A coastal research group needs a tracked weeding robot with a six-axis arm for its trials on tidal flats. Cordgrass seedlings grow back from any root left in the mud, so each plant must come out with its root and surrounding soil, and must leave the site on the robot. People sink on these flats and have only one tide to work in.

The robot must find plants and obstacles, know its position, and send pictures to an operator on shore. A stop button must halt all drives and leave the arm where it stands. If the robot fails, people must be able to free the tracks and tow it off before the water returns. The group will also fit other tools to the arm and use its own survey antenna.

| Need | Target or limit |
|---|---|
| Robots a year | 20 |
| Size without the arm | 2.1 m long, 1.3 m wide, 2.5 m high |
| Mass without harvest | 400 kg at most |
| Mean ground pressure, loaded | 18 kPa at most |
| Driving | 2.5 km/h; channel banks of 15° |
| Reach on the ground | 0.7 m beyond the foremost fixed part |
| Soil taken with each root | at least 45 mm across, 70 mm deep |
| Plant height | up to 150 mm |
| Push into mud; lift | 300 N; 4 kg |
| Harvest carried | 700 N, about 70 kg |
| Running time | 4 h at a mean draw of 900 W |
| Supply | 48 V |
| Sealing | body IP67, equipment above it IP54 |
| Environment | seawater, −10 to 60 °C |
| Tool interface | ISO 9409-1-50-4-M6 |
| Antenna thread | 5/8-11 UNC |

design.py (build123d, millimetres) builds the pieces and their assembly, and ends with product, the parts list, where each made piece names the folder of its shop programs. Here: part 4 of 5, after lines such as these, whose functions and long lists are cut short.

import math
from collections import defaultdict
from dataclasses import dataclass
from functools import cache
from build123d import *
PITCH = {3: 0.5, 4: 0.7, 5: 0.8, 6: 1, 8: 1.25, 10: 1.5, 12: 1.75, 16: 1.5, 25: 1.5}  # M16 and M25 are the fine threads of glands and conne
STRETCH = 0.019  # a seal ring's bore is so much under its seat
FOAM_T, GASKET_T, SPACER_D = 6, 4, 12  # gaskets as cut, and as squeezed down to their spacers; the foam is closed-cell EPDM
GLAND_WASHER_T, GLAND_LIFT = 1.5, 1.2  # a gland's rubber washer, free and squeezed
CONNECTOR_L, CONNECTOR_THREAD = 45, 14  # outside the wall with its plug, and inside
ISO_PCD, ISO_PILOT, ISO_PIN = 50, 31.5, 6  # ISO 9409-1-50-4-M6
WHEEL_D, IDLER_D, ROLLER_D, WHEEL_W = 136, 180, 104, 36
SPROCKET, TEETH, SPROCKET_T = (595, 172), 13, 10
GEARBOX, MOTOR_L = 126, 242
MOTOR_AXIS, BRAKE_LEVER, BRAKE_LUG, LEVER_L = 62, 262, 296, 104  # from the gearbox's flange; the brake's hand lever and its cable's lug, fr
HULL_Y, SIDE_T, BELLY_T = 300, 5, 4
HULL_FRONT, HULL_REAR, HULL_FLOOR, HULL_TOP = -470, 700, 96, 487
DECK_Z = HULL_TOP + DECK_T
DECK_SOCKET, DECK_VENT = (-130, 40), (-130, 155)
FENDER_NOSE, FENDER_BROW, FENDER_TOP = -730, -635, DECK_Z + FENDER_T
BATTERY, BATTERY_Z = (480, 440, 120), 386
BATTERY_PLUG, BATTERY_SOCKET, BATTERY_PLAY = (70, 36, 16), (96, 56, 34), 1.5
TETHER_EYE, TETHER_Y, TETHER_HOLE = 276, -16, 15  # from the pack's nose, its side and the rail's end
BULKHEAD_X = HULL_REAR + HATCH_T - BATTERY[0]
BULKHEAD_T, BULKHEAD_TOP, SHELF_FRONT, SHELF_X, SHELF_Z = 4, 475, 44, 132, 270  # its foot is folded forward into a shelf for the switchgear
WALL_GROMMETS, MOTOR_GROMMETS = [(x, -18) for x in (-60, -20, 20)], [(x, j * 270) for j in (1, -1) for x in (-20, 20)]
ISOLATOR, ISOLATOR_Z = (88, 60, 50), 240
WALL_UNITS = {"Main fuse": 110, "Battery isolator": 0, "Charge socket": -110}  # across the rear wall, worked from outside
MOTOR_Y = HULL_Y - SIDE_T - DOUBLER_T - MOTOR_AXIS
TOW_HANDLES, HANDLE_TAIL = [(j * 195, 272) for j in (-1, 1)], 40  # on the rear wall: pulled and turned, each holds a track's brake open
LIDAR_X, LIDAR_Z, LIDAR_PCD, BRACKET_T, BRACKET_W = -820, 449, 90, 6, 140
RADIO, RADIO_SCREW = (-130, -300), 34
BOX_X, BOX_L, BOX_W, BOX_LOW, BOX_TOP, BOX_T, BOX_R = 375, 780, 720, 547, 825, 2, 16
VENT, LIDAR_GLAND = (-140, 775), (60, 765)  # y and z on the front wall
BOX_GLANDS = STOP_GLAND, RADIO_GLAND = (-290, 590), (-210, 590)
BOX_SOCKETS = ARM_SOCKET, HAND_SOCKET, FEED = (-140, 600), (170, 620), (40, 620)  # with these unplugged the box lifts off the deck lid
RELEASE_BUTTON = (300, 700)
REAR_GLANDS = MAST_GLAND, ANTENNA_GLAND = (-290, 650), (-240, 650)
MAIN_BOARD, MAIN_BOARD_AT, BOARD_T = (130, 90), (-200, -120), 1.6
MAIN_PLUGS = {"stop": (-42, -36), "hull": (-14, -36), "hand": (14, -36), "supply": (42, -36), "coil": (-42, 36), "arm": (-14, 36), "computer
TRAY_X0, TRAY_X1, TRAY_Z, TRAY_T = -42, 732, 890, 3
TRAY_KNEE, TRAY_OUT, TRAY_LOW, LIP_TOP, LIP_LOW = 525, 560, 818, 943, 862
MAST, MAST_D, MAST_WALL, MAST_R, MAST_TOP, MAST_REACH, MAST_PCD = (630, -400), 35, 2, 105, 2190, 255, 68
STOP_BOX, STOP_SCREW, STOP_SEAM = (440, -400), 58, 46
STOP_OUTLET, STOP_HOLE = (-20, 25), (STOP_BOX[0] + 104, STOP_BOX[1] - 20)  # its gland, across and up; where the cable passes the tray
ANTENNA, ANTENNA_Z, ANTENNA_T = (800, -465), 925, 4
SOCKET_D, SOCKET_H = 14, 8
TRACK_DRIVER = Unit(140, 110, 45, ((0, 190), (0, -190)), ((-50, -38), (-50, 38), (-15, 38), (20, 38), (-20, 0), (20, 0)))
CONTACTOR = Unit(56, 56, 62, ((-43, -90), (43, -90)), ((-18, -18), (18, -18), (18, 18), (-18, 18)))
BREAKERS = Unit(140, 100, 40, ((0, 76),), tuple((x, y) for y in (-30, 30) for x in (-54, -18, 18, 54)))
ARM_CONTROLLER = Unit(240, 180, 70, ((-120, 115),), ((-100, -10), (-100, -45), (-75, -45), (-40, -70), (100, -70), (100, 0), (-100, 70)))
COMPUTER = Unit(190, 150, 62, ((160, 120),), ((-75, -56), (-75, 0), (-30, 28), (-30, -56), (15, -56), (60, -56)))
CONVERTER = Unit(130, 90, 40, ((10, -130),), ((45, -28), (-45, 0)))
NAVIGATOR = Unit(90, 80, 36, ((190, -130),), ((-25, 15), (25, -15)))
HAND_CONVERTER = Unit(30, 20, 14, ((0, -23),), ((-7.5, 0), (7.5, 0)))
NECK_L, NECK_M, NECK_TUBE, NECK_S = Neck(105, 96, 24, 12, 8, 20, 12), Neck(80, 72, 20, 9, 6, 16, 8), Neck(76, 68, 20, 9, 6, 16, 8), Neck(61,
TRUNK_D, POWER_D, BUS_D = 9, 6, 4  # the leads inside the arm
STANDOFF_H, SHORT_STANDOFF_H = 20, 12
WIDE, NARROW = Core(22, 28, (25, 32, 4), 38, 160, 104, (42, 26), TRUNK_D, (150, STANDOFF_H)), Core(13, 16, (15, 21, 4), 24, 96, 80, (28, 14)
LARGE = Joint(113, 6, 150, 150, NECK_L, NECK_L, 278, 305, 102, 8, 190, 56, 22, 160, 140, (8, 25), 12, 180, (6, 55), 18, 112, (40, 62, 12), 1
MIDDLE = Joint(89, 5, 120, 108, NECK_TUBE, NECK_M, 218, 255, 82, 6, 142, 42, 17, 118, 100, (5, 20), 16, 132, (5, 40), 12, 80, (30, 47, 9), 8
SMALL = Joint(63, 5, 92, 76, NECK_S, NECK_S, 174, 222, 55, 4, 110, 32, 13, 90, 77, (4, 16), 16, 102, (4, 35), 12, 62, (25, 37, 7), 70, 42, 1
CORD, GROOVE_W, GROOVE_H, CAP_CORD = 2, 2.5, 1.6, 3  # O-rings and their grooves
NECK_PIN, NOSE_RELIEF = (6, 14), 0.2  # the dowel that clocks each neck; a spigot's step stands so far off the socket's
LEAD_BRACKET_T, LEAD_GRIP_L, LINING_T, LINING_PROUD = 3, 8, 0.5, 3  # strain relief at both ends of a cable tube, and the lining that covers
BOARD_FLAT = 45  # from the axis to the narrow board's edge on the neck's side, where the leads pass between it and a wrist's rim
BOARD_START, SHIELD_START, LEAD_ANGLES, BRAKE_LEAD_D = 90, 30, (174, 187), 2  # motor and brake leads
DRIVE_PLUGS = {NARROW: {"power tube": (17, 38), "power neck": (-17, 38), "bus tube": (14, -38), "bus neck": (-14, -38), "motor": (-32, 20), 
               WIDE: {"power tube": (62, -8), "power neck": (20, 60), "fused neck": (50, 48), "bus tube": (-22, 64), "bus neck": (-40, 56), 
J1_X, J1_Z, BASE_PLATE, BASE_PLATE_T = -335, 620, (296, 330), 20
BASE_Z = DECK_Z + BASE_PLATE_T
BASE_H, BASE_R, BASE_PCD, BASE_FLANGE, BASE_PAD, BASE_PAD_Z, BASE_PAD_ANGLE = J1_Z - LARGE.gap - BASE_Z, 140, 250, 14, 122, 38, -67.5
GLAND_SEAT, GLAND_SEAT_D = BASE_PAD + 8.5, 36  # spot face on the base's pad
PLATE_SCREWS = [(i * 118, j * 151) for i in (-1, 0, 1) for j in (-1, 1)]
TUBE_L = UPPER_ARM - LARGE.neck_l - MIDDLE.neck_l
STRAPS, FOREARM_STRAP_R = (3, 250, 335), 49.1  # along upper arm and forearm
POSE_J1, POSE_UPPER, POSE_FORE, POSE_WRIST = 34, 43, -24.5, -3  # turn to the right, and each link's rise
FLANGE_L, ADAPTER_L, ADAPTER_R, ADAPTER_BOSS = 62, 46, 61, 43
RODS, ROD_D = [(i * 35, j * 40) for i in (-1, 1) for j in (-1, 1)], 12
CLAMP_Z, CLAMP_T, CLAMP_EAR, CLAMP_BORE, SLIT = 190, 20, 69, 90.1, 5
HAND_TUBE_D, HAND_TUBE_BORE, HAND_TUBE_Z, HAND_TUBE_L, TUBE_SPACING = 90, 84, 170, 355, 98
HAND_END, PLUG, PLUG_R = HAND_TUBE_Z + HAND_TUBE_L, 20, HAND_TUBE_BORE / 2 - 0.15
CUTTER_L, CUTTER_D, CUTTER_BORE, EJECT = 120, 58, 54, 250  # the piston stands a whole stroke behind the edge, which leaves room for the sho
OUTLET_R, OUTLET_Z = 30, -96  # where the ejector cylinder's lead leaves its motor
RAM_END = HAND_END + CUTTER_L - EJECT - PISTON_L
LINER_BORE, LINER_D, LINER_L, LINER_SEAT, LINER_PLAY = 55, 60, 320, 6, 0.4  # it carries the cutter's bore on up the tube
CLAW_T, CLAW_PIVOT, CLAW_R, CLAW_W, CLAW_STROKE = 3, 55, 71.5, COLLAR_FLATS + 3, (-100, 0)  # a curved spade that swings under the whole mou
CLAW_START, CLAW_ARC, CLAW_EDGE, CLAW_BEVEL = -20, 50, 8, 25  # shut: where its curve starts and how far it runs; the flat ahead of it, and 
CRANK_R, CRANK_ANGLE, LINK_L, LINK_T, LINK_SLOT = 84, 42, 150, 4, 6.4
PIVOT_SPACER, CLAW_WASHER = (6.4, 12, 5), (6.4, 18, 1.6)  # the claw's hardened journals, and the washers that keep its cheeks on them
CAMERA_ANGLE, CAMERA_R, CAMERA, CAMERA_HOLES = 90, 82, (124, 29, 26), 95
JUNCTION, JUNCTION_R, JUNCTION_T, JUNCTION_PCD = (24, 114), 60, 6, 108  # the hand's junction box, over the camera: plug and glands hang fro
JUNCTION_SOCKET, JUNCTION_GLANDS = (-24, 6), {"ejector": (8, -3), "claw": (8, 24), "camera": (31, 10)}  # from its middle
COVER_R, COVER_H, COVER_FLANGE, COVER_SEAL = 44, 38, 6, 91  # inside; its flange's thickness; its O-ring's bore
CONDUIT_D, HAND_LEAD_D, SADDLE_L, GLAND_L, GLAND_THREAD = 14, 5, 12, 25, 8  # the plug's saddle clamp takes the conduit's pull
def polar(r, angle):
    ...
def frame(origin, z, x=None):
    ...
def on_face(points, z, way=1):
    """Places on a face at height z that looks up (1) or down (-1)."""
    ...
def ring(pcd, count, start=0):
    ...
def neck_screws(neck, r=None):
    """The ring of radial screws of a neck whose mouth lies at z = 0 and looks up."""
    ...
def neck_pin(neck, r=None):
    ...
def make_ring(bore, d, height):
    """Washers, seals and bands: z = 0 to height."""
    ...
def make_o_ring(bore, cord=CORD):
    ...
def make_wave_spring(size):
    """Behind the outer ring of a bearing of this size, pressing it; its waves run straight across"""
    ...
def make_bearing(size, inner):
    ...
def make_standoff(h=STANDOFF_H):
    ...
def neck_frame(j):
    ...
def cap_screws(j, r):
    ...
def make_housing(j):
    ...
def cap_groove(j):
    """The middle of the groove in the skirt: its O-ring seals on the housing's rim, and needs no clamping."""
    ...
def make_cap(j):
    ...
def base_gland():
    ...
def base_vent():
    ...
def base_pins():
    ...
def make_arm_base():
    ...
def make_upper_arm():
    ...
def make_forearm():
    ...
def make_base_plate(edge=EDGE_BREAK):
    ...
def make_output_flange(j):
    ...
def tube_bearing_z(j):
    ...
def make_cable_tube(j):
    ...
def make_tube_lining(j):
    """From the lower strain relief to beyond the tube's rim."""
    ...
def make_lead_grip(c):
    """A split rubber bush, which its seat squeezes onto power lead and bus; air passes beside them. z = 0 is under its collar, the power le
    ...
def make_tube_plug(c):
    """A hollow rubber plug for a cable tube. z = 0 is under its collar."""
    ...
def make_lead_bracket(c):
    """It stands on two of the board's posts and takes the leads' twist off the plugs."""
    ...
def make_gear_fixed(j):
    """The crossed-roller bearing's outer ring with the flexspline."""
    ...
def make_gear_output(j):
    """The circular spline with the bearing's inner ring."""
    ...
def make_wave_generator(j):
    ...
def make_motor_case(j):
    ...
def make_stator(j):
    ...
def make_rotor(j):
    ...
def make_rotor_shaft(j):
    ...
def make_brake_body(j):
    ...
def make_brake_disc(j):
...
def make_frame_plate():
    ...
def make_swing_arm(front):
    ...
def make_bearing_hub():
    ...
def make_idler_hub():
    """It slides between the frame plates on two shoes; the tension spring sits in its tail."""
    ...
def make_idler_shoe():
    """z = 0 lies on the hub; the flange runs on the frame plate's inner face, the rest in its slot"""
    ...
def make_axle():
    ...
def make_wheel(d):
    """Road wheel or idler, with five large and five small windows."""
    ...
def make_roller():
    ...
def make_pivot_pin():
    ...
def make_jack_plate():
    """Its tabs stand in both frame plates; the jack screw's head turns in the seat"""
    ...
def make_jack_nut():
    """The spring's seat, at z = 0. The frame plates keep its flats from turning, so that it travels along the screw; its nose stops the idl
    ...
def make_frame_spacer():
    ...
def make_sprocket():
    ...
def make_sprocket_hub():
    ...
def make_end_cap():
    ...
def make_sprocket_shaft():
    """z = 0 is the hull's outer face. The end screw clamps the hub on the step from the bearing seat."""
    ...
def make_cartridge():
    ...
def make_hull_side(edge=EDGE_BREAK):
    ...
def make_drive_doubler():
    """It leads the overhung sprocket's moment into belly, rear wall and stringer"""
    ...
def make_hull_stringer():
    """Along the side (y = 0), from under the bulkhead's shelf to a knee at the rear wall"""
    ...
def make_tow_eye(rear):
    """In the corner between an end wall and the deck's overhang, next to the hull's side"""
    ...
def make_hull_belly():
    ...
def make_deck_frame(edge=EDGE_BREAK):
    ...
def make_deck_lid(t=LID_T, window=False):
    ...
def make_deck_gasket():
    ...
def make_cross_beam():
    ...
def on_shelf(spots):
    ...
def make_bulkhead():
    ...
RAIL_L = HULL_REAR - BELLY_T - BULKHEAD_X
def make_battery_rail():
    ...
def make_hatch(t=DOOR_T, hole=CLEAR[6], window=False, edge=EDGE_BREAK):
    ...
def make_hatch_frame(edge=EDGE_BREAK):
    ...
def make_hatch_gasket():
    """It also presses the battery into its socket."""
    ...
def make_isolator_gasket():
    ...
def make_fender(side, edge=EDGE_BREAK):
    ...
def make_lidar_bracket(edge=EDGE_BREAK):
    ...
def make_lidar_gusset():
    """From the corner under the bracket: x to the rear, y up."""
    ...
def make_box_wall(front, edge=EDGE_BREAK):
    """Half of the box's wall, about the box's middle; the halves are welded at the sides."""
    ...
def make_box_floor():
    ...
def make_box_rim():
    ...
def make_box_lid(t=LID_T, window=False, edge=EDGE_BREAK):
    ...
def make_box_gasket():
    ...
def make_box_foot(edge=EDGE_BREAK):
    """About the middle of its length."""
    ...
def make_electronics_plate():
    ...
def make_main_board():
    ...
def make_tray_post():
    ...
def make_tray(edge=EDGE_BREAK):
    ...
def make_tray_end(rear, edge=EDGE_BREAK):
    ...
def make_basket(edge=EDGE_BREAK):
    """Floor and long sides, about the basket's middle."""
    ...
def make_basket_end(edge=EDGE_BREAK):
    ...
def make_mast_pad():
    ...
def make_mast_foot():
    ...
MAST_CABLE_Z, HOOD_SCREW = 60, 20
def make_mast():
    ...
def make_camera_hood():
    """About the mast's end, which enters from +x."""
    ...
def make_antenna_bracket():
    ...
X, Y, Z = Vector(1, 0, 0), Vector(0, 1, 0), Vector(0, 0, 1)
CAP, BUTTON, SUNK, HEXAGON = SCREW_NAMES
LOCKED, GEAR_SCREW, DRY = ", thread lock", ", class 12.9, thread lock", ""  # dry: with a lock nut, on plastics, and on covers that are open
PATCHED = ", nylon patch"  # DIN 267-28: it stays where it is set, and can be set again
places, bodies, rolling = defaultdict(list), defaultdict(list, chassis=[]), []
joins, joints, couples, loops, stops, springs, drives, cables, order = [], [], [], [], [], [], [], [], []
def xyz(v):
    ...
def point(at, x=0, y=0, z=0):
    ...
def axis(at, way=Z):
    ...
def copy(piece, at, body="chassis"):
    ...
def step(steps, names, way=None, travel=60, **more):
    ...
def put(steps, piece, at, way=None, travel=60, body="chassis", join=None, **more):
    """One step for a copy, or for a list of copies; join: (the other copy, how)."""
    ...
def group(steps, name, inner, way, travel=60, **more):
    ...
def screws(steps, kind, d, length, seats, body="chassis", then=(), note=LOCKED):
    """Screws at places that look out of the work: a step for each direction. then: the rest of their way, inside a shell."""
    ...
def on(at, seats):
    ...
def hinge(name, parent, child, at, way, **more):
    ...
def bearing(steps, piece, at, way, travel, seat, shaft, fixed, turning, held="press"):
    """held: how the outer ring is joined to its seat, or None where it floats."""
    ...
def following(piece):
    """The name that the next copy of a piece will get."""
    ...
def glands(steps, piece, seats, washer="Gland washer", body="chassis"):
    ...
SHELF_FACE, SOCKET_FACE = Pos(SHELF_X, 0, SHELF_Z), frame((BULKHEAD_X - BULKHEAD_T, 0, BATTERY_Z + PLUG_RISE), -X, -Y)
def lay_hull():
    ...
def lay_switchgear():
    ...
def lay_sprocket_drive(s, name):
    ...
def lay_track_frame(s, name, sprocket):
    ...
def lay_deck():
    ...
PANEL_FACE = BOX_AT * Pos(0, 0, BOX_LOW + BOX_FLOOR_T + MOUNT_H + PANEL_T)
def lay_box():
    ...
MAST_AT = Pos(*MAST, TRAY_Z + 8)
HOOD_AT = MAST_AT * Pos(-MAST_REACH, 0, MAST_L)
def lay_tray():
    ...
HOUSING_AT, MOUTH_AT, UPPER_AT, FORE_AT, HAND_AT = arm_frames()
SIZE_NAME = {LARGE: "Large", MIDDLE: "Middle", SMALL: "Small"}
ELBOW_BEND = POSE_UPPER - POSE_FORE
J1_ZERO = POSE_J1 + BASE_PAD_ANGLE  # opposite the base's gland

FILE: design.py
# Rated is the motor's lasting torque through the gear at about 70 %, within the gear's limit for a mean load; peak is the gear's limit for starts and stops.
# name, size, the housing's link, the output's link, range, rated and peak torque, speed
AXES = {1: ("J1", LARGE, "shoulder", "chassis", [J1_ZERO - 170, J1_ZERO + 170], 600, 1140, 90),
        2: ("J2", LARGE, "upper arm", "shoulder", [POSE_UPPER - 210, POSE_UPPER + 30], 600, 1140, 90),
        3: ("J3", MIDDLE, "upper arm", "forearm", [-150 - ELBOW_BEND, 150 - ELBOW_BEND], 280, 480, 120),
        4: ("J4", SMALL, "forearm", "wrist 1", [-180, 180], 80, 200, 180),
        5: ("J5", SMALL, "wrist 1", "wrist 2", [-120, 120], 80, 200, 180),
        6: ("J6", SMALL, "wrist 2", "hand", [-360, 360], 80, 200, 180)}


def lead_lie(k):
    """The way along which power lead and bus lie side by side where they leave a joint's output."""
    return {1: axis(base_gland()), 2: axis(HOUSING_AT[1], Y), 3: axis(FORE_AT, Y), 4: axis(HOUSING_AT[5], Y), 5: axis(HOUSING_AT[6], Y)}[k]


def lay_joint(k):
    """The steps that build a joint into its housing."""
    name, j, fixed, driven, sweep_range, rated, peak, speed = AXES[k]
    at, out, size, rotor, steps = HOUSING_AT[k], MOUTH_AT[k] * Pos(0, 0, j.gap), SIZE_NAME[j], f"{name} rotor", []
    up, shaft, shield = axis(at), following(f"{size} rotor shaft"), following(f"{size} end shield")
    core = "Large " * (j.core is WIDE)
    sized = lambda piece: (core + piece).capitalize()
    put(steps, f"{size} housing", at, body=fixed)
    case = put(steps, f"{size} motor case", at, -up, j.case_end + 5, fixed)
    bearing(steps, f"{size} motor bearing", at * Pos(0, 0, j.bearing_z), up, j.body, case, shaft, fixed, rotor, "glue")
    stator = put(steps, f"{size} stator", at, up, j.body, fixed, (case, "glue"))
    inner = []
    put(inner, f"{size} rotor shaft", at, body=rotor)
    magnets = put(inner, f"{size} rotor", at, up, 120, rotor, (shaft, "glue"))
    group(steps, rotor, inner, up, j.body)
    gear = [copy(f"{size} flexspline ring", at, fixed), copy(f"{size} gear output", out, driven), copy(f"{size} wave generator", at, rotor)]
    inner = []
    step(inner, gear)
    put(inner, f"{size} gear O-ring", at * Pos(0, 0, j.gear_end - GROOVE_H / 2), up, 10, fixed)
    put(inner, f"{size} output O-ring", out * Pos(0, 0, j.gear_face + GROOVE_H / 2), -up, 10, driven)
    group(steps, f"{name} gear", inner, -up, j.gear_end + 5)
    screws(steps, CAP, *j.fix_screw, on(at, on_face(ring(j.fix_pcd, j.fix_count, 180 / j.fix_count), j.gear_face + j.gear_step, -1)), fixed, note=GEAR_SCREW)
    brake = [copy(f"{size} brake", at, fixed), copy(f"{size} brake disc", at, rotor)]
    step(steps, brake, up, j.body)
    joins.extend([[gear[2], shaft, "press"], [brake[1], shaft, "press"]])
    inner = []
    put(inner, f"{size} end shield", at, body=fixed)
    put(inner, f"{size} wave spring", at * Pos(0, 0, j.shield_z + j.bearing[2]), -up, 20, fixed)
    bearing(inner, f"{size} motor bearing", at * Pos(0, 0, j.shield_z), -up, 20, shield, shaft, fixed, rotor, None)
    group(steps, f"{name} shield", inner, up, j.body)
    screws(steps, CAP, 4, 20 if j is LARGE else 16, on(at, on_face(ring(j.shield_pcd, 3, SHIELD_START), j.shield_top)), fixed)
    screws(steps, CAP, 4, 25 if j is LARGE else 20, on(at, on_face(ring(j.brake_pcd, 3, SHIELD_START), j.shield_top)), fixed)
    inner = []
    flange = put(inner, f"{size} output flange", out, body=driven)
    tube = put(inner, f"{size} cable tube", out, up, 30, driven, (flange, "press"))
    put(inner, f"{size} seal", MOUTH_AT[k], up, j.board_z + 20, driven, (flange, "press"))  # stretched on; its lip is drawn as it sits
    neck_ring(inner, j.out, MOUTH_AT[k], driven)
    if k < 6:
        put(inner, f"{size} tube lining", out, up, j.board_z + 20, driven, (tube, "press"))
        put(inner, sized("lead grip"), frame(point(out, z=-j.gap - 2), -up, lead_lie(k)), -up, 40, driven, (tube, "press"))
    else:  # no lead passes through J6: a plug shuts the arm against the tool flange's open pilot
        put(inner, "Tube plug", frame(point(out, z=-j.gap - 2), -up), -up, 40, driven, (tube, "press"))
    group(steps, f"{name} output", inner, -up, j.board_z + 5)
    screws(steps, CAP, *j.out_screw, on(out, on_face(ring(j.out_pcd, j.out_count), -j.gap - 2, -1)), driven, note=GEAR_SCREW)
    shelf = at * Pos(0, 0, j.shield_top)
    bearing(steps, sized("tube bearing"), at * Pos(0, 0, tube_bearing_z(j)), up, 120, shaft, tube, rotor, driven, None)  # it floats in its greased seat as the tube grows with heat; sealed, it also keeps the gear's grease from the encoder
    put(steps, sized("motor encoder ring"), shelf, up, 120, rotor, (shaft, "glue"))
    put(steps, sized("output encoder ring"), shelf, up, 120, driven, (tube, "glue"))
    for post, z, piece, top in (("Standoff", j.shield_top, "encoder read head", j.head_z), ("Short standoff", j.head_z + BOARD_T, "drive board", j.board_z)):
        put(steps, post, on(at, on_face(board_posts(j.core), z)), up, 120, fixed)
        put(steps, sized(piece), at * Pos(0, 0, top), up, 120, fixed)
    seats = on_face(board_posts(j.core), j.board_z + BOARD_T)
    if k < 6:  # the leads twist only between their two grips, along the tube
        angle, rise = j.core.bracket
        posts, top = [polar(j.core.posts / 2, angle + turn) for turn in (-60, 60, 180)], j.board_z + BOARD_T + rise + LEAD_BRACKET_T
        put(steps, "Standoff" if rise == STANDOFF_H else "Short standoff", on(at, on_face(posts[:2], j.board_z + BOARD_T)), up, 120, fixed)
        bracket = put(steps, sized("lead bracket"), at * Pos(0, 0, top - LEAD_BRACKET_T) * Rot(0, 0, angle), up, 120, fixed)
        put(steps, sized("lead grip"), at * Pos(0, 0, top) * Rot(0, 0, 90), up, 120, fixed, (bracket, "press"))
        seats = on_face(posts[:2], top) + on_face(posts[2:], j.board_z + BOARD_T)
    screws(steps, CAP, 3, 8, on(at, seats), fixed, note=DRY)
    parent, child = (driven, fixed) if k < 3 else (fixed, driven)
    hinge(name, parent, child, at.position, up if k < 4 else -up, range=sweep_range)
    hinge(rotor, fixed, rotor, at.position, up if k in (1, 2, 3) else -up)
    couples.append({"follows": rotor, "drive": name, "ratio": -j.ratio - 1 if k < 3 else j.ratio + 1, "between": [gear[2], gear[0 if k < 3 else 1]], "unit": True})
    drives.append({"joint": name, "by": [stator, magnets], "rated": rated, "peak": peak, "speed": speed, "brake": True})
    return steps


def close_neck(steps, neck, mouth, body, socket):
    """The dowel clocks the spigot, and so gives the joint its zero; socket: the copy that has the neck."""
    seat = mouth * neck_pin(neck)[0]
    put(steps, "Neck dowel", seat * Pos(0, 0, -NECK_PIN[1]), axis(seat), 20, body, (socket, "press"))
    screws(steps, SUNK, neck.screw, neck.length, on(mouth, neck_screws(neck)), body)


def neck_ring(steps, neck, mouth, body):
    """The spigot is set in marine grease, and its dowel in retaining compound."""
    size = {NECK_L: "Large", NECK_M: "Elbow", NECK_TUBE: "Middle", NECK_S: "Small"}[neck]
    put(steps, f"{size} neck O-ring", mouth * Pos(0, 0, -neck.groove - GROOVE_W / 2), -axis(mouth), 30, body)


def lay_arm():
    put(order, "Base plate", Pos(J1_X, 0, DECK_Z), Z, 20)
    screws(order, CAP, 10, 30, on(Pos(J1_X, 0), on_face(PLATE_SCREWS, BASE_Z)))  # the thread lock also seals these holes in the deck
    base = Pos(J1_X, 0, BASE_Z)
    put(order, "Base dowel", on(base, on_face(base_pins(), -BASE_PLATE_T / 2)), Z, 30, join=("Base plate-1", "press"))
    put(order, "Arm base", base, Z, 30)  # plate and base are bedded in flange sealant
    screws(order, CAP, 10, 30, on(base, on_face(ring(BASE_PCD, 8), BASE_FLANGE - 1)))
    glands(order, "Connector", [base * base_gland()], "Connector washer")
    glands(order, "Breather vent", [base * base_vent()])
    for k, socket in ((1, "Arm base-1"), (2, "Large housing-1")):
        group(order, f"joint {k}", lay_joint(k), axis(MOUTH_AT[k]), 40)
        close_neck(order, NECK_L, MOUTH_AT[k], AXES[k][3], socket)
    inner, elbow = [], HOUSING_AT[3] * neck_frame(MIDDLE)
    put(inner, "Upper arm", UPPER_AT, body="upper arm")
    neck_ring(inner, NECK_L, UPPER_AT, "upper arm")
    neck_ring(inner, NECK_TUBE, elbow, "upper arm")
    group(order, "upper arm", inner, axis(UPPER_AT), 40)
    close_neck(order, NECK_L, UPPER_AT, "upper arm", "Large housing-2")
    group(order, "joint 3", lay_joint(3), axis(UPPER_AT), 30)
    close_neck(order, NECK_TUBE, elbow, "upper arm", "Middle housing-1")
    put(order, "Forearm", FORE_AT, -axis(FORE_AT), 30, "forearm")
    close_neck(order, NECK_M, MOUTH_AT[3], "forearm", "Forearm-1")
    neck_ring(order, NECK_S, HOUSING_AT[4] * neck_frame(SMALL), "forearm")
    for k in (4, 5, 6):
        neck = HOUSING_AT[k] * neck_frame(SMALL)
        group(order, f"joint {k}", lay_joint(k), -axis(neck), 30)
        close_neck(order, NECK_S, neck, AXES[k][2], f"Small housing-{k - 3}")
    put(order, "Tool flange", MOUTH_AT[6], axis(HAND_AT), 30, "hand")
    close_neck(order, NECK_S, MOUTH_AT[6], "hand", "Tool flange-1")
    for k, (_, j, body, *_) in AXES.items():
        at, inner = HOUSING_AT[k], []
        put(inner, f"{SIZE_NAME[j]} cap", at, body=body)
        put(inner, f"{SIZE_NAME[j]} cap O-ring", at * Pos(0, 0, cap_groove(j)), -axis(at), 20, body)
        group(order, f"cap {k}", inner, axis(at), 30)
        screws(order, BUTTON, 4, 10, on(at, cap_screws(j, j.r - 0.6)), body)  # the thread lock also seals these threads and the spigots'


CLAW_AT = HAND_AT * Pos(0, 0, HAND_END + CLAW_PIVOT) * Rot(90, 0, 0)  # x toward the second tube, y down the tool
CRANK_AT = CLAW_AT * Pos(*on_claw(CRANK_R, CRANK_ANGLE))


def lay_claw(steps):
    inner, across, down, gap = [], axis(CLAW_AT), axis(HAND_AT), PIVOT_SPACER[2] / 2
    spade = put(inner, "Claw", CLAW_AT * Rot(-90, CLAW_START, 0) * frame((0, 0, CLAW_R), -Z, X), body="claw")
    cheeks = [put(inner, "Claw cheek", CLAW_AT * Pos(0, 0, z), way, 20, "claw", (spade, "weld")) for z, way in ((CLAW_W / 2, across), (-CLAW_W / 2 - CLAW_T, -across))]  # TIG
    put(inner, "Claw lug", [CLAW_AT * Pos(0, 0, z) for z in (gap, -gap - CLAW_T)], (axis(CLAW_AT, X) + down).normalized(), 30, "claw", (spade, "weld"))
    for cheek, way in zip(cheeks, (across, -across)):
        put(inner, "Cheek bush", frame(CLAW_AT.position + way * CLAW_W / 2, way), -way, 20, "claw", (cheek, "press"))
    put(steps, "Pivot spacer", CRANK_AT * Pos(0, 0, -gap), across, 50, "claw")
    group(steps, "claw", inner, down, 90)
    screws(steps, BUTTON, 6, 20, [CRANK_AT * Pos(0, 0, gap + CLAW_T)], "claw", note=DRY)
    put(steps, "Lock nut M6", CRANK_AT * frame((0, 0, -gap - CLAW_T), -Z), -across, 20, "claw")
    for seat in on(HAND_AT * Pos(0, 0, HAND_END), claw_pivots()):
        put(steps, "Pivot spacer", seat, axis(seat), 10, "hand")
        put(steps, "Claw washer", seat * Pos(0, 0, 2 * gap), axis(seat), 10, "hand")
        screws(steps, BUTTON, 6, 12, [seat * Pos(0, 0, 2 * gap + CLAW_WASHER[2])], "hand")
    hinge("claw", "hand", "claw", CLAW_AT.position, -across, range=[0, round(claw_swing(), 1)])


JUNCTION_AT = HAND_AT * Pos(*JUNCTION, ADAPTER_L - 10 - JUNCTION_T)


def lay_junction(steps):
    """The conduit is plugged here, and the leads at the cylinders, so that tubes and adapter come off the arm."""
    at, up, inner = JUNCTION_AT, -axis(HAND_AT), []
    top = at * Rot(180, 0, 0)
    put(inner, "Junction plate", at, body="hand")
    glands(inner, "Hand connector", on(at, on_face([JUNCTION_SOCKET], JUNCTION_T)), "Connector washer", "hand")
    glands(inner, "Cable gland", on(at, on_face(JUNCTION_GLANDS.values(), JUNCTION_T)), body="hand")
    put(inner, "Hand converter", at * Pos(*HAND_CONVERTER.places[0]) * Rot(180, 0, 0), up, 30, "hand")
    screws(inner, BUTTON, 4, 10, on(at, on_face(HAND_CONVERTER.screws(), -4, -1)), "hand")
    put(inner, "Junction O-ring", top * Pos(0, 0, 0.4 * CAP_CORD), up, 30, "hand")
    put(inner, "Junction cover", top, up, 30, "hand")
    screws(inner, BUTTON, 4, 12, on(at, on_face(cover_screws(), -COVER_FLANGE, -1)), "hand", note=PATCHED)
    group(steps, "junction box", inner, up, 70)
    screws(steps, CAP, 6, 25, on(at, on_face(junction_bolts(), 0, -1)), "hand")


def lay_hand():
    at, down, inner = HAND_AT, axis(HAND_AT), []
    put(order, "Flange dowel", at * Pos(ISO_PCD / 2, 0, -8), down, 20, "hand", ("Tool flange-1", "press"))
    put(inner, "Tool adapter", at, body="hand")
    put(inner, "Hand rod", on(at, on_face(RODS, ADAPTER_L)), down, 20, "hand")
    screws(inner, CAP, 6, 20, on(at, on_face([rod for rod in RODS if rod[1] < 0], ADAPTER_L - 10, -1)), "hand")
    put(inner, "Camera plate", at * Pos(0, 0, ADAPTER_L), axis(at, Y), 40, "hand")
    screws(inner, BUTTON, 4, 12, on(at, on_face(camera_screws(), ADAPTER_L + 3)), "hand")
    put(inner, "Depth camera", at * Pos(0, CAMERA_R, ADAPTER_L + 3), down, 30, "hand")
    screws(inner, BUTTON, 4, 8, on(at, on_face(camera_holes(), ADAPTER_L, -1)), "hand")
    lay_junction(inner)
    group(order, "adapter", inner, down, 30)
    screws(order, CAP, 6, 20, on(at, on_face(ring(ISO_PCD, 4, 45), 12)), "hand")
    hand = []
    clamp = put(hand, "Clamp plate", at * Pos(0, 0, CLAMP_Z), body="hand")
    for x, name in ((0, "ejector"), (TUBE_SPACING, "claw ram")):
        top, end, inner, piece = at * Pos(x, 0, HAND_TUBE_Z), at * Pos(x, 0, HAND_END), [], name.split()[0].capitalize()
        put(inner, "Hand tube", top, body="hand", join=(clamp, "clamp"))
        cylinder = [copy(f"{piece} cylinder", top, "hand"), copy(f"{piece} ram", top, name)]
        step(inner, cylinder, -down, 400)
        if x:
            wrist, drive = end * Pos(0, 0, crosshead_z()), []
            along = (wrist.position - CRANK_AT.position).normalized()
            crosshead = put(drive, "Crosshead", wrist, body=name)
            link, eye = [], frame(CRANK_AT.position, axis(at, Y), along)
            bar = put(link, "Claw link", eye, body="claw link")
            for bush, reach in (("Crank bush", 0), ("Pin bush", LINK_L)):
                put(link, bush, eye * Pos(reach, 0, -LINK_T / 2), axis(eye), 10, "claw link", (bar, "press"))
            group(drive, "claw link", link, down, 40)
            put(drive, "Claw pin", wrist * frame((0, -15, 0), Y), axis(at, Y), 40, name, (crosshead, "press"))
            group(inner, "crosshead", drive, down, 90)  # screwed on with thread lock
            put(inner, "Claw head", end, body="hand", path=[xyz(down * (PLUG + 2)), xyz(-along * LINK_L)])
            hinge("claw link", "claw", "claw link", CRANK_AT.position, axis(at, Y), range=[-90, 90])
            loops.append({"between": ["claw link", name], "at": xyz(wrist.position), "axis": xyz(axis(at, Y))})
        else:
            put(inner, "Ejector piston", at * Pos(0, 0, RAM_END), down, 160, name)  # screwed on with thread lock
            corer = []
            cutter = put(corer, "Cutter", end, body="hand")
            put(corer, "Core liner", end * Pos(0, 0, LINER_SEAT - PLUG - LINER_L), -down, 20, "hand", (cutter, "glue"))  # epoxy; its upper end floats on a pilot, with room to grow in the sun
            group(inner, "corer", corer, down, HAND_TUBE_L + CUTTER_L)
        screws(inner, BUTTON, 5, 12, on(end, tube_screws(-PLUG / 2)), "hand")
        group(hand, f"{name} tube", inner, down, 170)
        screws(hand, BUTTON, 5, 12, on(top, tube_screws(PLUG / 2)), "hand")
        travel = list(CLAW_STROKE) if x else [0, EJECT]
        joints.append({"name": name, "type": "slide", "on": "hand", "moves": name, "at": xyz(end.position), "axis": xyz(down), "range": travel})
        stops.extend({"joint": name, "at": value, "between": cylinder} for value in travel)
        drives.append({"joint": name, "by": cylinder, "rated": 400, "peak": 600, "speed": 40, "brake": True})
    screws(hand, CAP, 6, 25, on(at * Pos(0, 0, CLAMP_Z), clamp_screws()), "hand")
    group(order, "hand", hand, down, 190)
    screws(order, CAP, 6, 30, on(at, on_face(RODS, CLAMP_Z + CLAMP_T)), "hand")
    lay_claw(order)


def lay_all():
    lay_hull()
    for s, name in ((-1, "left"), (1, "right")):
        lay_track_frame(s, name, lay_sprocket_drive(s, name))
    lay_switchgear()
    lay_deck()
    lay_box()
    lay_tray()
    lay_arm()
    lay_hand()
    lay_cables()


# ================================================================ cables
BEND_OF_D = 3.6  # the least radius, in diameters
ARM_CABLE_D, FEED_D = 14, 16
RED, BLACK = "#b3261e rubber", "black rubber"


def cable(d, *runs, r=0, finish=BLACK):
    """Runs of (body, frame, corner, ...); the corners are rounded to r, or as widely as the straights allow."""
    corners = [(body, point(at, *p)) for body, at, *points in runs for p in points]
    ways = [b - a for (_, a), (_, b) in zip(corners, corners[1:])]
    turns = [0, *(math.tan(math.radians(a.get_angle(b)) / 2) for a, b in zip(ways, ways[1:])), 0]
    room = [way.length / max(a + b, 1e-6) for way, a, b in zip(ways, turns, turns[1:])]
    through = [(*corners[0], ways[0])]
    for k, (body, p) in enumerate(corners[1:-1]):
        run = turns[k + 1] * min(r or BEND_OF_D * d, room[k], room[k + 1])
        through += [(body, p + way.normalized() * side * run, way) for way, side in ((ways[k], -1), (ways[k + 1], 1))]
    through.append((*corners[-1], ways[-1]))
    kept = [through[0]] + [b for a, b in zip(through, through[1:]) if (b[1] - a[1]).length > 0.5]
    cables.append({"d": d, "finish": finish, "through": [[body, xyz(p), xyz(way.normalized())] for body, p, way in kept]})


def wire(d, *corners, **more):
    cable(d, ("chassis", Location(), *corners), **more)


def back(run):
    return run[:2] + run[:1:-1]


def socket(u, k, n=0):
    face = SHELF_FACE if u in (TRACK_DRIVER, CONTACTOR, BREAKERS) else PANEL_FACE
    return point(face * Pos(*u.places[n]), *u.sockets[k], u.h + SOCKET_H)


def plug(name):
    return point(PANEL_FACE * Pos(*MAIN_BOARD_AT), *MAIN_PLUGS[name], STANDOFF_H + BOARD_T)


def ahead_of(p, x):
    """Two corners: straight into a socket that looks forward."""
    return [(x, p.Y, p.Z), tuple(p)]


def above(p, z):
    return [(p.X, p.Y, z), tuple(p)]


def bridge(d, a, b, approach, level, **more):
    wire(d, *approach(a, level)[::-1], *approach(b, level), **more)


def inside(gland, way=1):
    """A corner inside a gland of the front (1) or rear (-1) wall."""
    return BOX_X - way * (BOX_L / 2 - 50), *gland


def connector(spot, outside=False):
    """An end of a connector in the box's front wall."""
    return BOX_X - BOX_L / 2 - GLAND_LIFT + (-CONNECTOR_L if outside else CONNECTOR_THREAD), *spot

def lay_hull_cables():
    pack, under = point(SOCKET_FACE, z=BATTERY_SOCKET[2]), SHELF_Z - 50
    fuse, knob, charger = (Vector(HULL_REAR - BELLY_T - GASKET_T - ISOLATOR[2], y, ISOLATOR_Z) for y in WALL_UNITS.values())
    right_plus, feed, left_plus, switched, right_minus, return_bar, left_minus, unswitched = (socket(BREAKERS, k) for k in range(8))
    holes_down = [seat.position for seat in on_shelf(WALL_GROMMETS)]
    for d, start, hole, end, finish in ((9, ahead_of(pack + Y * 30, holes_down[2].X), holes_down[2], fuse + Y * 30, RED), (9, above(socket(CONTACTOR, 0), 400), holes_down[1], knob - Y * 30, RED),
                                        (10, ahead_of(pack - Y * 30, 160), holes_down[0], charger, BLACK)):
        wire(d, *start[::-1], (hole.X, hole.Y, start[0][2]), (hole.X, hole.Y, under), (440, end.Y, under), *ahead_of(end, 560), finish=finish)
    bridge(9, fuse - Y * 20, knob + Y * 20, ahead_of, 600, finish=RED)
    bridge(9, socket(CONTACTOR, 1), socket(CONTACTOR, 1, 1), above, 380, finish=RED)
    bridge(9, socket(CONTACTOR, 0, 1), switched, above, 375, finish=RED)
    wire(9, *ahead_of(pack + Y * 10, return_bar.X)[::-1], *above(return_bar, pack.Z))
    bridge(4, socket(CONTACTOR, 3), unswitched, above, 362, finish=RED)  # from the first contactor's inlet stud
    bridge(5, socket(CONTACTOR, 2), socket(CONTACTOR, 2, 1), above, 365)
    for n, (s, plus, minus, level) in enumerate(((1, right_plus, right_minus, 350), (-1, left_plus, left_minus, 430))):
        bridge(6, plus, socket(TRACK_DRIVER, 0, n), above, level + 10, finish=RED)
        bridge(6, minus, socket(TRACK_DRIVER, 1, n), above, level)
        for (d, k, across), seat in zip(((10, 4, -12), (5, 5, 12)), on_shelf(MOTOR_GROMMETS[2 * n:])):  # phases and brake; encoder
            end = Vector(SPROCKET[0] - GEARBOX / 2 - MOTOR_L, s * MOTOR_Y + across, 135)
            wire(d, *above(socket(TRACK_DRIVER, k, n), 370)[::-1], (seat.position.X, seat.position.Y, 370), (seat.position.X, seat.position.Y, end.Z), *ahead_of(end, 230))
    for y, z in TOW_HANDLES:  # Bowden cables to the brakes' hand levers
        lever, lug = math.copysign(MOTOR_Y - LEVER_L, y), SPROCKET[0] - BRAKE_LUG
        wire(5, (HULL_REAR + GLAND_LIFT - HANDLE_TAIL, y, z), (lug - 60, y, z), (lug - 60, lever, SPROCKET[1]), (lug - 2, lever, SPROCKET[1]), r=55)
        wire(1.5, (lug + 2, lever, SPROCKET[1]), (SPROCKET[0] - BRAKE_LEVER - 2, lever, SPROCKET[1]), finish="stainless steel")
    bridge(5, socket(TRACK_DRIVER, 3, 0), socket(TRACK_DRIVER, 3, 1), above, 450)
    wire(4, *ahead_of(pack - Y * 10, 150)[::-1], *above(socket(TRACK_DRIVER, 2, 1), pack.Z))  # the pack's CAN
    deck = DECK_Z + GLAND_LIFT
    for d, (u, v), hull_end, box_end, level in ((10, (4, 0), feed, socket(ARM_CONTROLLER, 0), 700), (5, (-6, 5), socket(TRACK_DRIVER, 2, 0), plug("hull"), 740), (5, (-6, -5), socket(CONTACTOR, 3, 1), plug("coil"), 725)):
        wire(d, *above(hull_end, 410 - v)[::-1], *above(Vector(DECK_SOCKET[0] + u, DECK_SOCKET[1] + v, deck - CONNECTOR_THREAD), 410 - v))
        y, z = FEED[0] + v, FEED[1] - u
        wire(d, connector((y, z)), (28 + u, y, z), (28 + u, y, level), *above(box_end, level))
    wire(FEED_D, (*DECK_SOCKET, deck + CONNECTOR_L), (*DECK_SOCKET, FEED[1]), connector(FEED, True))
    y, z = BATTERY[1] / 2 + TETHER_Y, BATTERY_Z + BATTERY[2] / 2  # the tether's snap hook comes out of the hatch as the pack stops, with 110 still on the rails
    wire(2, (BULKHEAD_X + RAIL_L - TETHER_HOLE, y, z + 6), (BULKHEAD_X + RAIL_L - TETHER_HOLE, y, z - 6), (BULKHEAD_X + TETHER_EYE, y, z - 6), finish="stainless steel")


def lay_box_cables():
    bridge(6, socket(ARM_CONTROLLER, 4), socket(CONVERTER, 0), above, 685)
    bridge(6, socket(CONVERTER, 1), plug("supply"), above, 645)
    for name, end, level in (("computer", socket(COMPUTER, 0), 700), ("navigator", socket(NAVIGATOR, 0), 660), ("arm", socket(ARM_CONTROLLER, 3), 675)):
        bridge(5, plug(name), end, above, level)
    bridge(5, socket(ARM_CONTROLLER, 5), socket(COMPUTER, 1), above, 675)
    wire(4, (BOX_X - BOX_L / 2 - GLAND_LIFT + 26, *RELEASE_BUTTON), (80, *RELEASE_BUTTON), *above(socket(ARM_CONTROLLER, 6), RELEASE_BUTTON[1]))
    deck = FENDER_TOP + 1
    wire(6, (LIDAR_X + 70, 0, LIDAR_Z + 9), (-640, 0, LIDAR_Z + 4), (-570, 20, LIDAR_Z + 8), (-520, 200, deck + 8), (-460, 200, deck), (-170, 200, deck), (-170, LIDAR_GLAND[0], 560), (-170, *LIDAR_GLAND),
         inside(LIDAR_GLAND), *above(socket(COMPUTER, 2), LIDAR_GLAND[1]), r=60)
    wire(6, (RADIO[0] + 24, -240, FENDER_TOP + 18), (-78, -240, FENDER_TOP + 18), (-78, *RADIO_GLAND), inside(RADIO_GLAND), (35, RADIO_GLAND[0], 780), *above(socket(COMPUTER, 3), 780))
    side = -BOX_W / 2 - 9
    outlet = (STOP_HOLE[1], TRAY_Z + STOP_OUTLET[1])
    wire(6, (STOP_BOX[0] + 75, *outlet), (STOP_HOLE[0], *outlet), (*STOP_HOLE, 830), (500, side, 770), (318, side, 630), (100, side, 534), (-75, side, 540), (-75, *STOP_GLAND), inside(STOP_GLAND), (60, -250, 660), *above(plug("stop"), 660), r=50)
    wire(6, (*ANTENNA, ANTENNA_Z + 132), (*ANTENNA, 800), (840, *ANTENNA_GLAND), inside(ANTENNA_GLAND, -1), (660, -200, 660), *above(socket(NAVIGATOR, 1), 660), r=40)
    tray, skirt = TRAY_Z + 4, -TRAY_OUT - 8
    cable(6, ("chassis", HOOD_AT, (-14, 0, -21), (-14, 0, 7), (60, 0, 7), (MAST_REACH - 61, 0, 0), (MAST_REACH, 0, -61)), ("chassis", MAST_AT, *[(x, 0, MAST_CABLE_Z) for x in (-12, 10, 20, 50)]),
          ("chassis", Location(), (712, -440, tray + 6), (700, -525, tray + 4), (590, -470, tray + 6), (545, -535, tray + 6), (606, skirt, 826), (615, skirt, 690), (526, skirt, 630), (432, skirt, 720), (436, skirt, 830),
           (470, -530, tray + 8), (580, -420, 985), (600, -300, 985), (780, -290, 960), (850, -290, 780), (850, *MAST_GLAND), inside(MAST_GLAND, -1), (680, -250, 715), *above(socket(COMPUTER, 5), 715)), r=70)


def lay_arm_cables():
    """Power and bus run from board to board: through each joint's tube, and through the neck of its housing."""
    at, size, fixed = HOUSING_AT, *({k: row[i] for k, row in AXES.items()} for i in (1, 2))
    gland = Pos(J1_X, 0, BASE_Z) * base_gland() * Pos(0, 0, GLAND_LIFT)
    wire(ARM_CABLE_D, tuple(point(gland, z=CONNECTOR_L)), tuple(point(gland, z=CONNECTOR_L + 62)), (-155, *ARM_SOCKET), connector(ARM_SOCKET, True))
    for name in ("power", "bus"):
        def gauge(trunk):
            """The lead's diameter, and how far it lies beside the pair's middle; the trunk runs as far as J2's board."""
            power = TRUNK_D if trunk else POWER_D
            return (power, BUS_D / 2) if name == "power" else (BUS_D, -power / 2)

        def twisted(side, z0, z1, start, end):
            """The pair turns about z from one angle to another."""
            turn = (end - start + 180) % 360 - 180
            return [(*polar(side, start + turn * k / 3), z0 + (z1 - z0) * k / 3) for k in range(4)]

        def from_tube(k, side):
            """From a board's plug, over, and down the joint's tube; it lies in the grips at both ends."""
            j, lie, (x, y) = size[k], lead_lie(k), DRIVE_PLUGS[size[k].core][f"{name} tube"]
            angle, top = math.degrees(math.atan2(lie.dot(axis(at[k], Y)), lie.dot(axis(at[k], X)))), j.board_z + (60 if j is LARGE else 40)
            return fixed[k], at[k], (x, y, j.board_z + BOARD_T), (x, y, top), (0, side, top), *twisted(side, j.board_z - 10, 15, 90, angle)

        def from_neck(k, side):
            """From a board's plug, over the board's edge, and into the neck."""
            j, spot = size[k], DRIVE_PLUGS[size[k].core]["fused neck" if (k, name) == (2, "power") else f"{name} neck"]
            x, lean = ((BOARD_FLAT + j.rim_bore) / 2, 0) if j is SMALL else (j.core.board / 2 + 14, 12)
            top = j.board_z + (76 if j is LARGE else 55)
            return fixed[k], at[k], (*spot, j.board_z + BOARD_T), (*spot, top), (x - lean, 2 * side, top), (x, 2 * side, j.board_z), (x, side, j.neck_z)

        d, side = gauge(True)
        level = 690 + 4 * side
        cable(d, from_tube(1, side), ("chassis", Pos(0, 0, side), tuple(point(gland, z=side - GLAND_SEAT)), tuple(point(gland, z=-CONNECTOR_THREAD))))
        wire(d, connector((ARM_SOCKET[0], ARM_SOCKET[1] - side)), (30, ARM_SOCKET[0], ARM_SOCKET[1] - side), (30, ARM_SOCKET[0], level), *above(socket(ARM_CONTROLLER, 1 + (side < 0)), level))
        cable(d, from_neck(1, side), back(from_tube(2, side)))
        d, side = gauge(False)
        cable(d, from_neck(2, side), ("upper arm", UPPER_AT, *twisted(3 * side, 0, TUBE_L, -90, 90)), back(from_neck(3, side)))
        cable(d, from_tube(3, side), ("forearm", FORE_AT, (0, side, 0)), back(from_neck(4, side)))
        for k in (4, 5):
            cable(d, from_tube(k, side), back(from_neck(k + 1, side)))
    for k, j in size.items():
        for d, name, angle in zip((j.lead, BRAKE_LEAD_D), ("motor", "brake"), LEAD_ANGLES):
            spot, hole = Vector(DRIVE_PLUGS[j.core][name]), polar(j.lead_r, angle)
            notch, top = Vector(polar(max(j.lead_r, j.core.notch[0] + 4), angle)), j.board_z + 22 + 3 * d
            bulge = (spot - notch).normalized() * max(0, 4 * d - (spot - notch).length / 2)  # it leans outward where its ends are close
            end = [(*hole, j.stator_z + j.stack + 12)] if name == "motor" else [(*hole, j.brake_z + 20), (*polar(j.brake_d / 2, angle), j.brake_z + 10)]
            cable(d, (fixed[k], at[k], (spot.X, spot.Y, j.board_z + BOARD_T), *[(p.X, p.Y, top) for p in (spot + bulge, notch - bulge)], (notch.X, notch.Y, j.board_z - 2), (*hole, j.shield_top + 2), *end))


def lay_hand_cables():
    for piece, at, body, link in (("Shoulder strap", UPPER_AT * Pos(0, 0, STRAPS[0]) * Rot(0, 0, 90), "upper arm", "Upper arm-1"), ("Upper arm strap", UPPER_AT * Pos(0, 0, STRAPS[1]) * Rot(0, 0, 90), "upper arm", "Upper arm-1"),
                                  ("Forearm strap", FORE_AT * frame((STRAPS[2], 0, 0), X, (0, -0.4, 0.9)), "forearm", "Forearm-1")):
        put(order, piece, at, body=body, join=(link, "tie"), in_place="tied")
    shoulder, upper = NECK_L.r + 8, upper_arm_r(STRAPS[1]) + 8
    for d, side, start, level in ((5, -2.3, plug("hand"), 755), (4, 2.8, socket(COMPUTER, 4), 790)):  # 24 V and CAN; the depth camera's link
        y = HAND_SOCKET[0] + side
        wire(d, *above(start, level)[::-1], (35, y, level), (35, y, HAND_SOCKET[1]), connector((y, HAND_SOCKET[1])))
    plug_end = JUNCTION_T + GLAND_LIFT + CONNECTOR_L + SADDLE_L
    round_base = [(*polar(172, angle), 20) for angle in range(80, 250, 40)]  # this turn unwinds as J1 swings to the basket
    cable(CONDUIT_D, ("chassis", Location(), connector(HAND_SOCKET, True), (-130, *HAND_SOCKET)), ("chassis", Pos(J1_X, 0, BASE_Z), *round_base), ("shoulder", UPPER_AT, (-90, 80, -282)),
          ("upper arm", UPPER_AT, (-15, 132, -190), (0, shoulder + 2, -70), (0, shoulder, 30), (0, upper + 11, 70), (0, upper - 2, STRAPS[1] + 35), (-42, 78, 345), (-80, 42, 400), (-100, -10, 450)),
          ("forearm", FORE_AT, (50, 112, 105), (118, 20, 85), (112, -100, 35), (185, -195, -105), (285, -180, -105), (280, -76, 52), (STRAPS[2] + 45, 16, 61), (440, 92, 28)),  # the loop leans to the far side, and so has slack for the elbow's whole range
          ("wrist 1", HAND_AT, (-205, 190, -70), (-110, 215, -70), (-110, 215, 115), (0, 205, 115), (0, 195, -75), (-112, 185, -75), (-122, 165, 148)),
          ("hand", JUNCTION_AT, (*JUNCTION_SOCKET, plug_end + 54), (*JUNCTION_SOCKET, plug_end)), r=90)
    lay_junction_cables()


def lay_junction_cables():
    """The socket's tails are spliced under the cover: 24 V and CAN to each cylinder, 24 V to the converter, and its 5 V with the link to the camera."""
    face, (u, v), lens = JUNCTION_T + GLAND_LIFT, JUNCTION_SOCKET, ADAPTER_L + 3 + CAMERA[2] / 2
    ways = {"ejector": [(70, 104, 84), (70, 0, 74), (OUTLET_R, 0, HAND_TUBE_Z + OUTLET_Z)],
            "claw": [(TUBE_SPACING - 10, 128, 100), (TUBE_SPACING, 0, 118), (TUBE_SPACING, 0, HAND_TUBE_Z - 28)],
            "camera": [(100, 124, 84), (100, CAMERA_R, lens), (CAMERA[0] / 2, CAMERA_R, lens)]}
    level = 12 - COVER_H
    for (name, (x, y)), pin in zip(JUNCTION_GLANDS.items(), ((u - 3, v - 6), (u - 3, v + 6), (u + 4, v))):
        cable(HAND_LEAD_D, ("hand", JUNCTION_AT, (*pin, face - CONNECTOR_THREAD), (*pin, level), (x, y, level), (x, y, 54 + 12 * (name == "claw"))), ("hand", HAND_AT, *ways[name]))
    (x0, y0), top = HAND_CONVERTER.places[0], -HAND_CONVERTER.h - SOCKET_H
    for (x, y), (end, z) in zip(HAND_CONVERTER.sockets, (((u - 9, v), face - CONNECTOR_THREAD), ((JUNCTION_GLANDS["camera"][0], JUNCTION_GLANDS["camera"][1] - 3.5), face - GLAND_THREAD))):
        cable(2.5, ("hand", JUNCTION_AT, (x0 + x, y0 + y, top), (x0 + x, y0 + y, top - 11), (*end, top - 11), (*end, z)))


def lay_cables():
    lay_hull_cables()
    lay_box_cables()
    lay_arm_cables()
    lay_hand_cables()


def copies(piece, shape):
    return [at * shape for at in places[piece]]


def threads(seats, d, depth, male=False, pitch=None):
    return [{"male": male, "d": d, "pitch": pitch or PITCH[d], "from": xyz(seat.position), "to": xyz(point(seat, z=-depth))} for seat in seats]


DIG, DROP = (0, 16.7, 4.9, -24.6, 0, 0), (-156, -69, -6, 31, -10, 90)


def pose(seconds, angles, claw=0, ejector=0):
    return {"move": {"roll": 400, **{row[0]: angle for row, angle in zip(AXES.values(), angles)}, "claw ram": claw, "ejector": ejector}, "seconds": seconds}


if __name__ == "__main__":
    lay_all()
    assembly = Compound(children=[
        *copies("Hull belly", make_hull_belly()),  # Hull belly
        *copies("Hull side", make_hull_side()),  # Hull side
        *copies("Drive doubler", make_drive_doubler()),  # Drive doubler
        *copies("Hull stringer", make_hull_stringer()),  # Hull stringer
        *copies("Front tow eye", make_tow_eye(False)),  # Front tow eye
        *copies("Rear tow eye", make_tow_eye(True)),  # Rear tow eye
        *copies("Deck frame", make_deck_frame()),  # Deck frame
        *copies("Bulkhead", make_bulkhead()),  # Bulkhead
        *copies("Battery rail", make_battery_rail()),  # Battery rail
        *copies("Hatch frame", make_hatch_frame()),  # Hatch frame
        *copies("Hatch", make_hatch()),  # Hatch
        *copies("Deck lid", make_deck_lid()),  # Deck lid
        *copies("Left fender", make_fender(-1)),  # Left fender
        *copies("Right fender", make_fender(1)),  # Right fender
        *copies("Cross beam", make_cross_beam()),  # Cross beam
        *copies("Deck gasket", make_deck_gasket()),  # Deck gasket
        *copies("Hatch gasket", make_hatch_gasket()),  # Hatch gasket
        *copies("Box gasket", make_box_gasket()),  # Box gasket
        *copies("Isolator gasket", make_isolator_gasket()),  # Isolator gasket
        *copies("Lidar bracket", make_lidar_bracket()),  # Lidar bracket
        *copies("Lidar gusset", make_lidar_gusset()),  # Lidar gusset
        *copies("Frame plate", make_frame_plate()),  # Frame plate
        *copies("Swing arm", make_swing_arm(False)),  # Swing arm
        *copies("Front swing arm", make_swing_arm(True)),  # Front swing arm
        *copies("Bearing hub", make_bearing_hub()),  # Bearing hub
        *copies("Idler hub", make_idler_hub()),  # Idler hub
        *copies("Idler shoe", make_idler_shoe()),  # Idler shoe
        *copies("Road wheel", make_wheel(WHEEL_D)),  # Road wheel
        *copies("Idler", make_wheel(IDLER_D)),  # Idler
        *copies("Roller", make_roller()),  # Roller
        *copies("Frame spacer", make_frame_spacer()),  # Frame spacer
        *copies("Bearing cartridge", make_cartridge()),  # Bearing cartridge
        *copies("Tray post", make_tray_post()),  # Tray post
        *copies("Mast foot", make_mast_foot()),  # Mast foot
        *copies("Tool flange", make_tool_flange()),  # Tool flange
        *copies("Tool adapter", make_tool_adapter()),  # Tool adapter
        *copies("Axle", make_axle()),  # Axle
        *copies("Pivot pin", make_pivot_pin()),  # Pivot pin
        *copies("Jack nut", make_jack_nut()),  # Jack nut
        *copies("Jack plate", make_jack_plate()),  # Jack plate
        *copies("Sprocket shaft", make_sprocket_shaft()),  # Sprocket shaft
        *copies("Sprocket hub", make_sprocket_hub()),  # Sprocket hub
        *copies("Hand rod", make_hand_rod()),  # Hand rod
        *copies("Shaft end cap", make_end_cap()),  # Shaft end cap
        *copies("Claw", make_claw()),  # Claw
        *copies("Claw cheek", make_claw_cheek()),  # Claw cheek
        *copies("Claw lug", make_claw_lug()),  # Claw lug
        *copies("Claw link", make_claw_link()),  # Claw link
        *copies("Cutter", make_cutter()),  # Cutter
        *copies("Sprocket", make_sprocket()),  # Sprocket
        *copies("Box front", make_box_wall(True)),  # Box front
        *copies("Box rear", make_box_wall(False)),  # Box rear
        *copies("Box floor", make_box_floor()),  # Box floor
        *copies("Box rim", make_box_rim()),  # Box rim
        *copies("Box lid", make_box_lid()),  # Box lid
        *copies("Box foot", make_box_foot()),  # Box foot
        *copies("Tray", make_tray()),  # Tray
        *copies("Mast pad", make_mast_pad()),  # Mast pad
        *copies("Tray front", make_tray_end(False)),  # Tray front
        *copies("Tray rear", make_tray_end(True)),  # Tray rear
        *copies("Basket", make_basket()),  # Basket
        *copies("Basket end", make_basket_end()),  # Basket end
        *copies("Antenna bracket", make_antenna_bracket()),  # Antenna bracket
        *copies("Electronics plate", make_electronics_plate()),  # Electronics plate
        *copies("Camera plate", make_camera_plate()),  # Camera plate
        *copies("Junction plate", make_junction_plate()),  # Junction plate
        *copies("Junction cover", make_junction_cover()),  # Junction cover
        *copies("Lead bracket", make_lead_bracket(NARROW)),  # Lead bracket
        *copies("Large lead bracket", make_lead_bracket(WIDE)),  # Large lead bracket
        *copies("Main board", make_main_board()),  # Main board
        *copies("Drive board", make_drive_board()),  # Drive board
        *copies("Large drive board", make_drive_board(WIDE)),  # Large drive board
        *copies("Mast", make_mast()),  # Mast
        *copies("Camera hood", make_camera_hood()),  # Camera hood
        *copies("Base plate", make_base_plate()),  # Base plate
        *copies("Arm base", make_arm_base()),  # Arm base
        *copies("Upper arm", make_upper_arm()),  # Upper arm
        *copies("Forearm", make_forearm()),  # Forearm
        *copies("Clamp plate", make_clamp_plate()),  # Clamp plate
        *copies("Hand tube", make_hand_tube()),  # Hand tube
        *copies("Core liner", make_core_liner()),  # Core liner
        *copies("Claw head", make_claw_head()),  # Claw head
        *copies("Crosshead", make_crosshead()),  # Crosshead
        *copies("Ejector piston", make_piston()),  # Ejector piston
        *copies("Large housing", make_housing(LARGE)),  # Large housing
        *copies("Large cap", make_cap(LARGE)),  # Large cap
        *copies("Large output flange", make_output_flange(LARGE)),  # Large output flange
        *copies("Large motor case", make_motor_case(LARGE)),  # Large motor case
        *copies("Large end shield", make_end_shield(LARGE)),  # Large end shield
        *copies("Large cable tube", make_cable_tube(LARGE)),  # Large cable tube
        *copies("Large rotor shaft", make_rotor_shaft(LARGE)),  # Large rotor shaft
        *copies("Large flexspline ring", make_gear_fixed(LARGE)),  # Large flexspline ring
        *copies("Large gear output", make_gear_output(LARGE)),  # Large gear output
        *copies("Large wave generator", make_wave_generator(LARGE)),  # Large wave generator
        *copies("Large stator", make_stator(LARGE)),  # Large stator
        *copies("Large rotor", make_rotor(LARGE)),  # Large rotor
        *copies("Large motor bearing outer ring", make_bearing(LARGE.bearing, False)),  # Large motor bearing outer ring
        *copies("Large motor bearing inner ring", make_bearing(LARGE.bearing, True)),  # Large motor bearing inner ring
        *copies("Large brake", make_brake_body(LARGE)),  # Large brake
        *copies("Large brake disc", make_brake_disc(LARGE)),  # Large brake disc
        *copies("Large seal", make_ring((2 * LARGE.out.r - 6) * (1 - STRETCH), 2 * LARGE.out.r, LARGE.gap)),  # Large seal
        *copies("Large cap O-ring", make_o_ring(2 * LARGE.rim_r - 0.6, CAP_CORD)),  # Large cap O-ring
        *copies("Large gear O-ring", make_o_ring(LARGE.out_d + 1)),  # Large gear O-ring
        *copies("Large output O-ring", make_o_ring(LARGE.wave_d + 4)),  # Large output O-ring
        *copies("Large neck O-ring", make_o_ring(2 * (NECK_L.nose - CORD))),  # Large neck O-ring
        *copies("Large wave spring", make_wave_spring(LARGE.bearing)),  # Large wave spring
        *copies("Large tube lining", make_tube_lining(LARGE)),  # Large tube lining
        *copies("Middle housing", make_housing(MIDDLE)),  # Middle housing
        *copies("Middle cap", make_cap(MIDDLE)),  # Middle cap
        *copies("Middle output flange", make_output_flange(MIDDLE)),  # Middle output flange
        *copies("Middle motor case", make_motor_case(MIDDLE)),  # Middle motor case
        *copies("Middle end shield", make_end_shield(MIDDLE)),  # Middle end shield
        *copies("Middle cable tube", make_cable_tube(MIDDLE)),  # Middle cable tube
        *copies("Middle rotor shaft", make_rotor_shaft(MIDDLE)),  # Middle rotor shaft
        *copies("Middle flexspline ring", make_gear_fixed(MIDDLE)),  # Middle flexspline ring
        *copies("Middle gear output", make_gear_output(MIDDLE)),  # Middle gear output
        *copies("Middle wave generator", make_wave_generator(MIDDLE)),  # Middle wave generator
        *copies("Middle stator", make_stator(MIDDLE)),  # Middle stator
        *copies("Middle rotor", make_rotor(MIDDLE)),  # Middle rotor
        *copies("Middle motor bearing outer ring", make_bearing(MIDDLE.bearing, False)),  # Middle motor bearing outer ring
        *copies("Middle motor bearing inner ring", make_bearing(MIDDLE.bearing, True)),  # Middle motor bearing inner ring
        *copies("Middle brake", make_brake_body(MIDDLE)),  # Middle brake
        *copies("Middle brake disc", make_brake_disc(MIDDLE)),  # Middle brake disc
        *copies("Middle seal", make_ring((2 * MIDDLE.out.r - 6) * (1 - STRETCH), 2 * MIDDLE.out.r, MIDDLE.gap)),  # Middle seal
        *copies("Middle cap O-ring", make_o_ring(2 * MIDDLE.rim_r - 0.6, CAP_CORD)),  # Middle cap O-ring
        *copies("Middle gear O-ring", make_o_ring(MIDDLE.out_d + 1)),  # Middle gear O-ring
        *copies("Middle output O-ring", make_o_ring(MIDDLE.wave_d + 4)),  # Middle output O-ring
        *copies("Middle neck O-ring", make_o_ring(2 * (NECK_TUBE.nose - CORD))),  # Middle neck O-ring
        *copies("Elbow neck O-ring", make_o_ring(2 * (NECK_M.nose - CORD))),  # Elbow neck O-ring
        *copies("Middle wave spring", make_wave_spring(MIDDLE.bearing)),  # Middle wave spring
        *copies("Middle tube lining", make_tube_lining(MIDDLE)),  # Middle tube lining
        *copies("Small housing", make_housing(SMALL)),  # Small housing
        *copies("Small cap", make_cap(SMALL)),  # Small cap
        *copies("Small output flange", make_output_flange(SMALL)),  # Small output flange
        *copies("Small motor case", make_motor_case(SMALL)),  # Small motor case
        *copies("Small end shield", make_end_shield(SMALL)),  # Small end shield
        *copies("Small cable tube", make_cable_tube(SMALL)),  # Small cable tube
        *copies("Small rotor shaft", make_rotor_shaft(SMALL)),  # Small rotor shaft
        *copies("Small flexspline ring", make_gear_fixed(SMALL)),  # Small flexspline ring
        *copies("Small gear output", make_gear_output(SMALL)),  # Small gear output
        *copies("Small wave generator", make_wave_generator(SMALL)),  # Small wave generator
        *copies("Small stator", make_stator(SMALL)),  # Small stator
        *copies("Small rotor", make_rotor(SMALL)),  # Small rotor
        *copies("Small motor bearing outer ring", make_bearing(SMALL.bearing, False)),  # Small motor bearing outer ring
        *copies("Small motor bearing inner ring", make_bearing(SMALL.bearing, True)),  # Small motor bearing inner ring
        *copies("Small brake", make_brake_body(SMALL)),  # Small brake
        *copies("Small brake disc", make_brake_disc(SMALL)),  # Small brake disc
        *copies("Small seal", make_ring((2 * SMALL.out.r - 6) * (1 - STRETCH), 2 * SMALL.out.r, SMALL.gap)),  # Small seal
        *copies("Small cap O-ring", make_o_ring(2 * SMALL.rim_r - 0.6, CAP_CORD)),  # Small cap O-ring
        *copies("Small gear O-ring", make_o_ring(SMALL.out_d + 1)),  # Small gear O-ring
        *copies("Small output O-ring", make_o_ring(SMALL.wave_d + 4)),  # Small output O-ring
        *copies("Small neck O-ring", make_o_ring(2 * (NECK_S.nose - CORD))),  # Small neck O-ring
        *copies("Small wave spring", make_wave_spring(SMALL.bearing)),  # Small wave spring
        *copies("Small tube lining", make_tube_lining(SMALL)),  # Small tube lining
        *copies("Motor encoder ring", make_motor_encoder(NARROW)),  # Motor encoder ring
        *copies("Output encoder ring", make_output_encoder(NARROW)),  # Output encoder ring
        *copies("Encoder read head", make_read_head(NARROW)),  # Encoder read head
        *copies("Tube bearing outer ring", make_bearing(NARROW.bearing, False)),  # Tube bearing outer ring
        *copies("Tube bearing inner ring", make_bearing(NARROW.bearing, True)),  # Tube bearing inner ring
        *copies("Large motor encoder ring", make_motor_encoder(WIDE)),  # Large motor encoder ring
        *copies("Large output encoder ring", make_output_encoder(WIDE)),  # Large output encoder ring
        *copies("Large encoder read head", make_read_head(WIDE)),  # Large encoder read head
        *copies("Large tube bearing outer ring", make_bearing(WIDE.bearing, False)),  # Large tube bearing outer ring
        *copies("Large tube bearing inner ring", make_bearing(WIDE.bearing, True)),  # Large tube bearing inner ring
        *copies("Standoff", make_standoff()),  # Standoff
        *copies("Short standoff", make_standoff(SHORT_STANDOFF_H)),  # Short standoff
        *copies("Lead grip", make_lead_grip(NARROW)),  # Lead grip
        *copies("Large lead grip", make_lead_grip(WIDE)),  # Large lead grip
        *copies("Tube plug", make_tube_plug(NARROW)),  # Tube plug

        *copies("Track", make_track()),  # Track
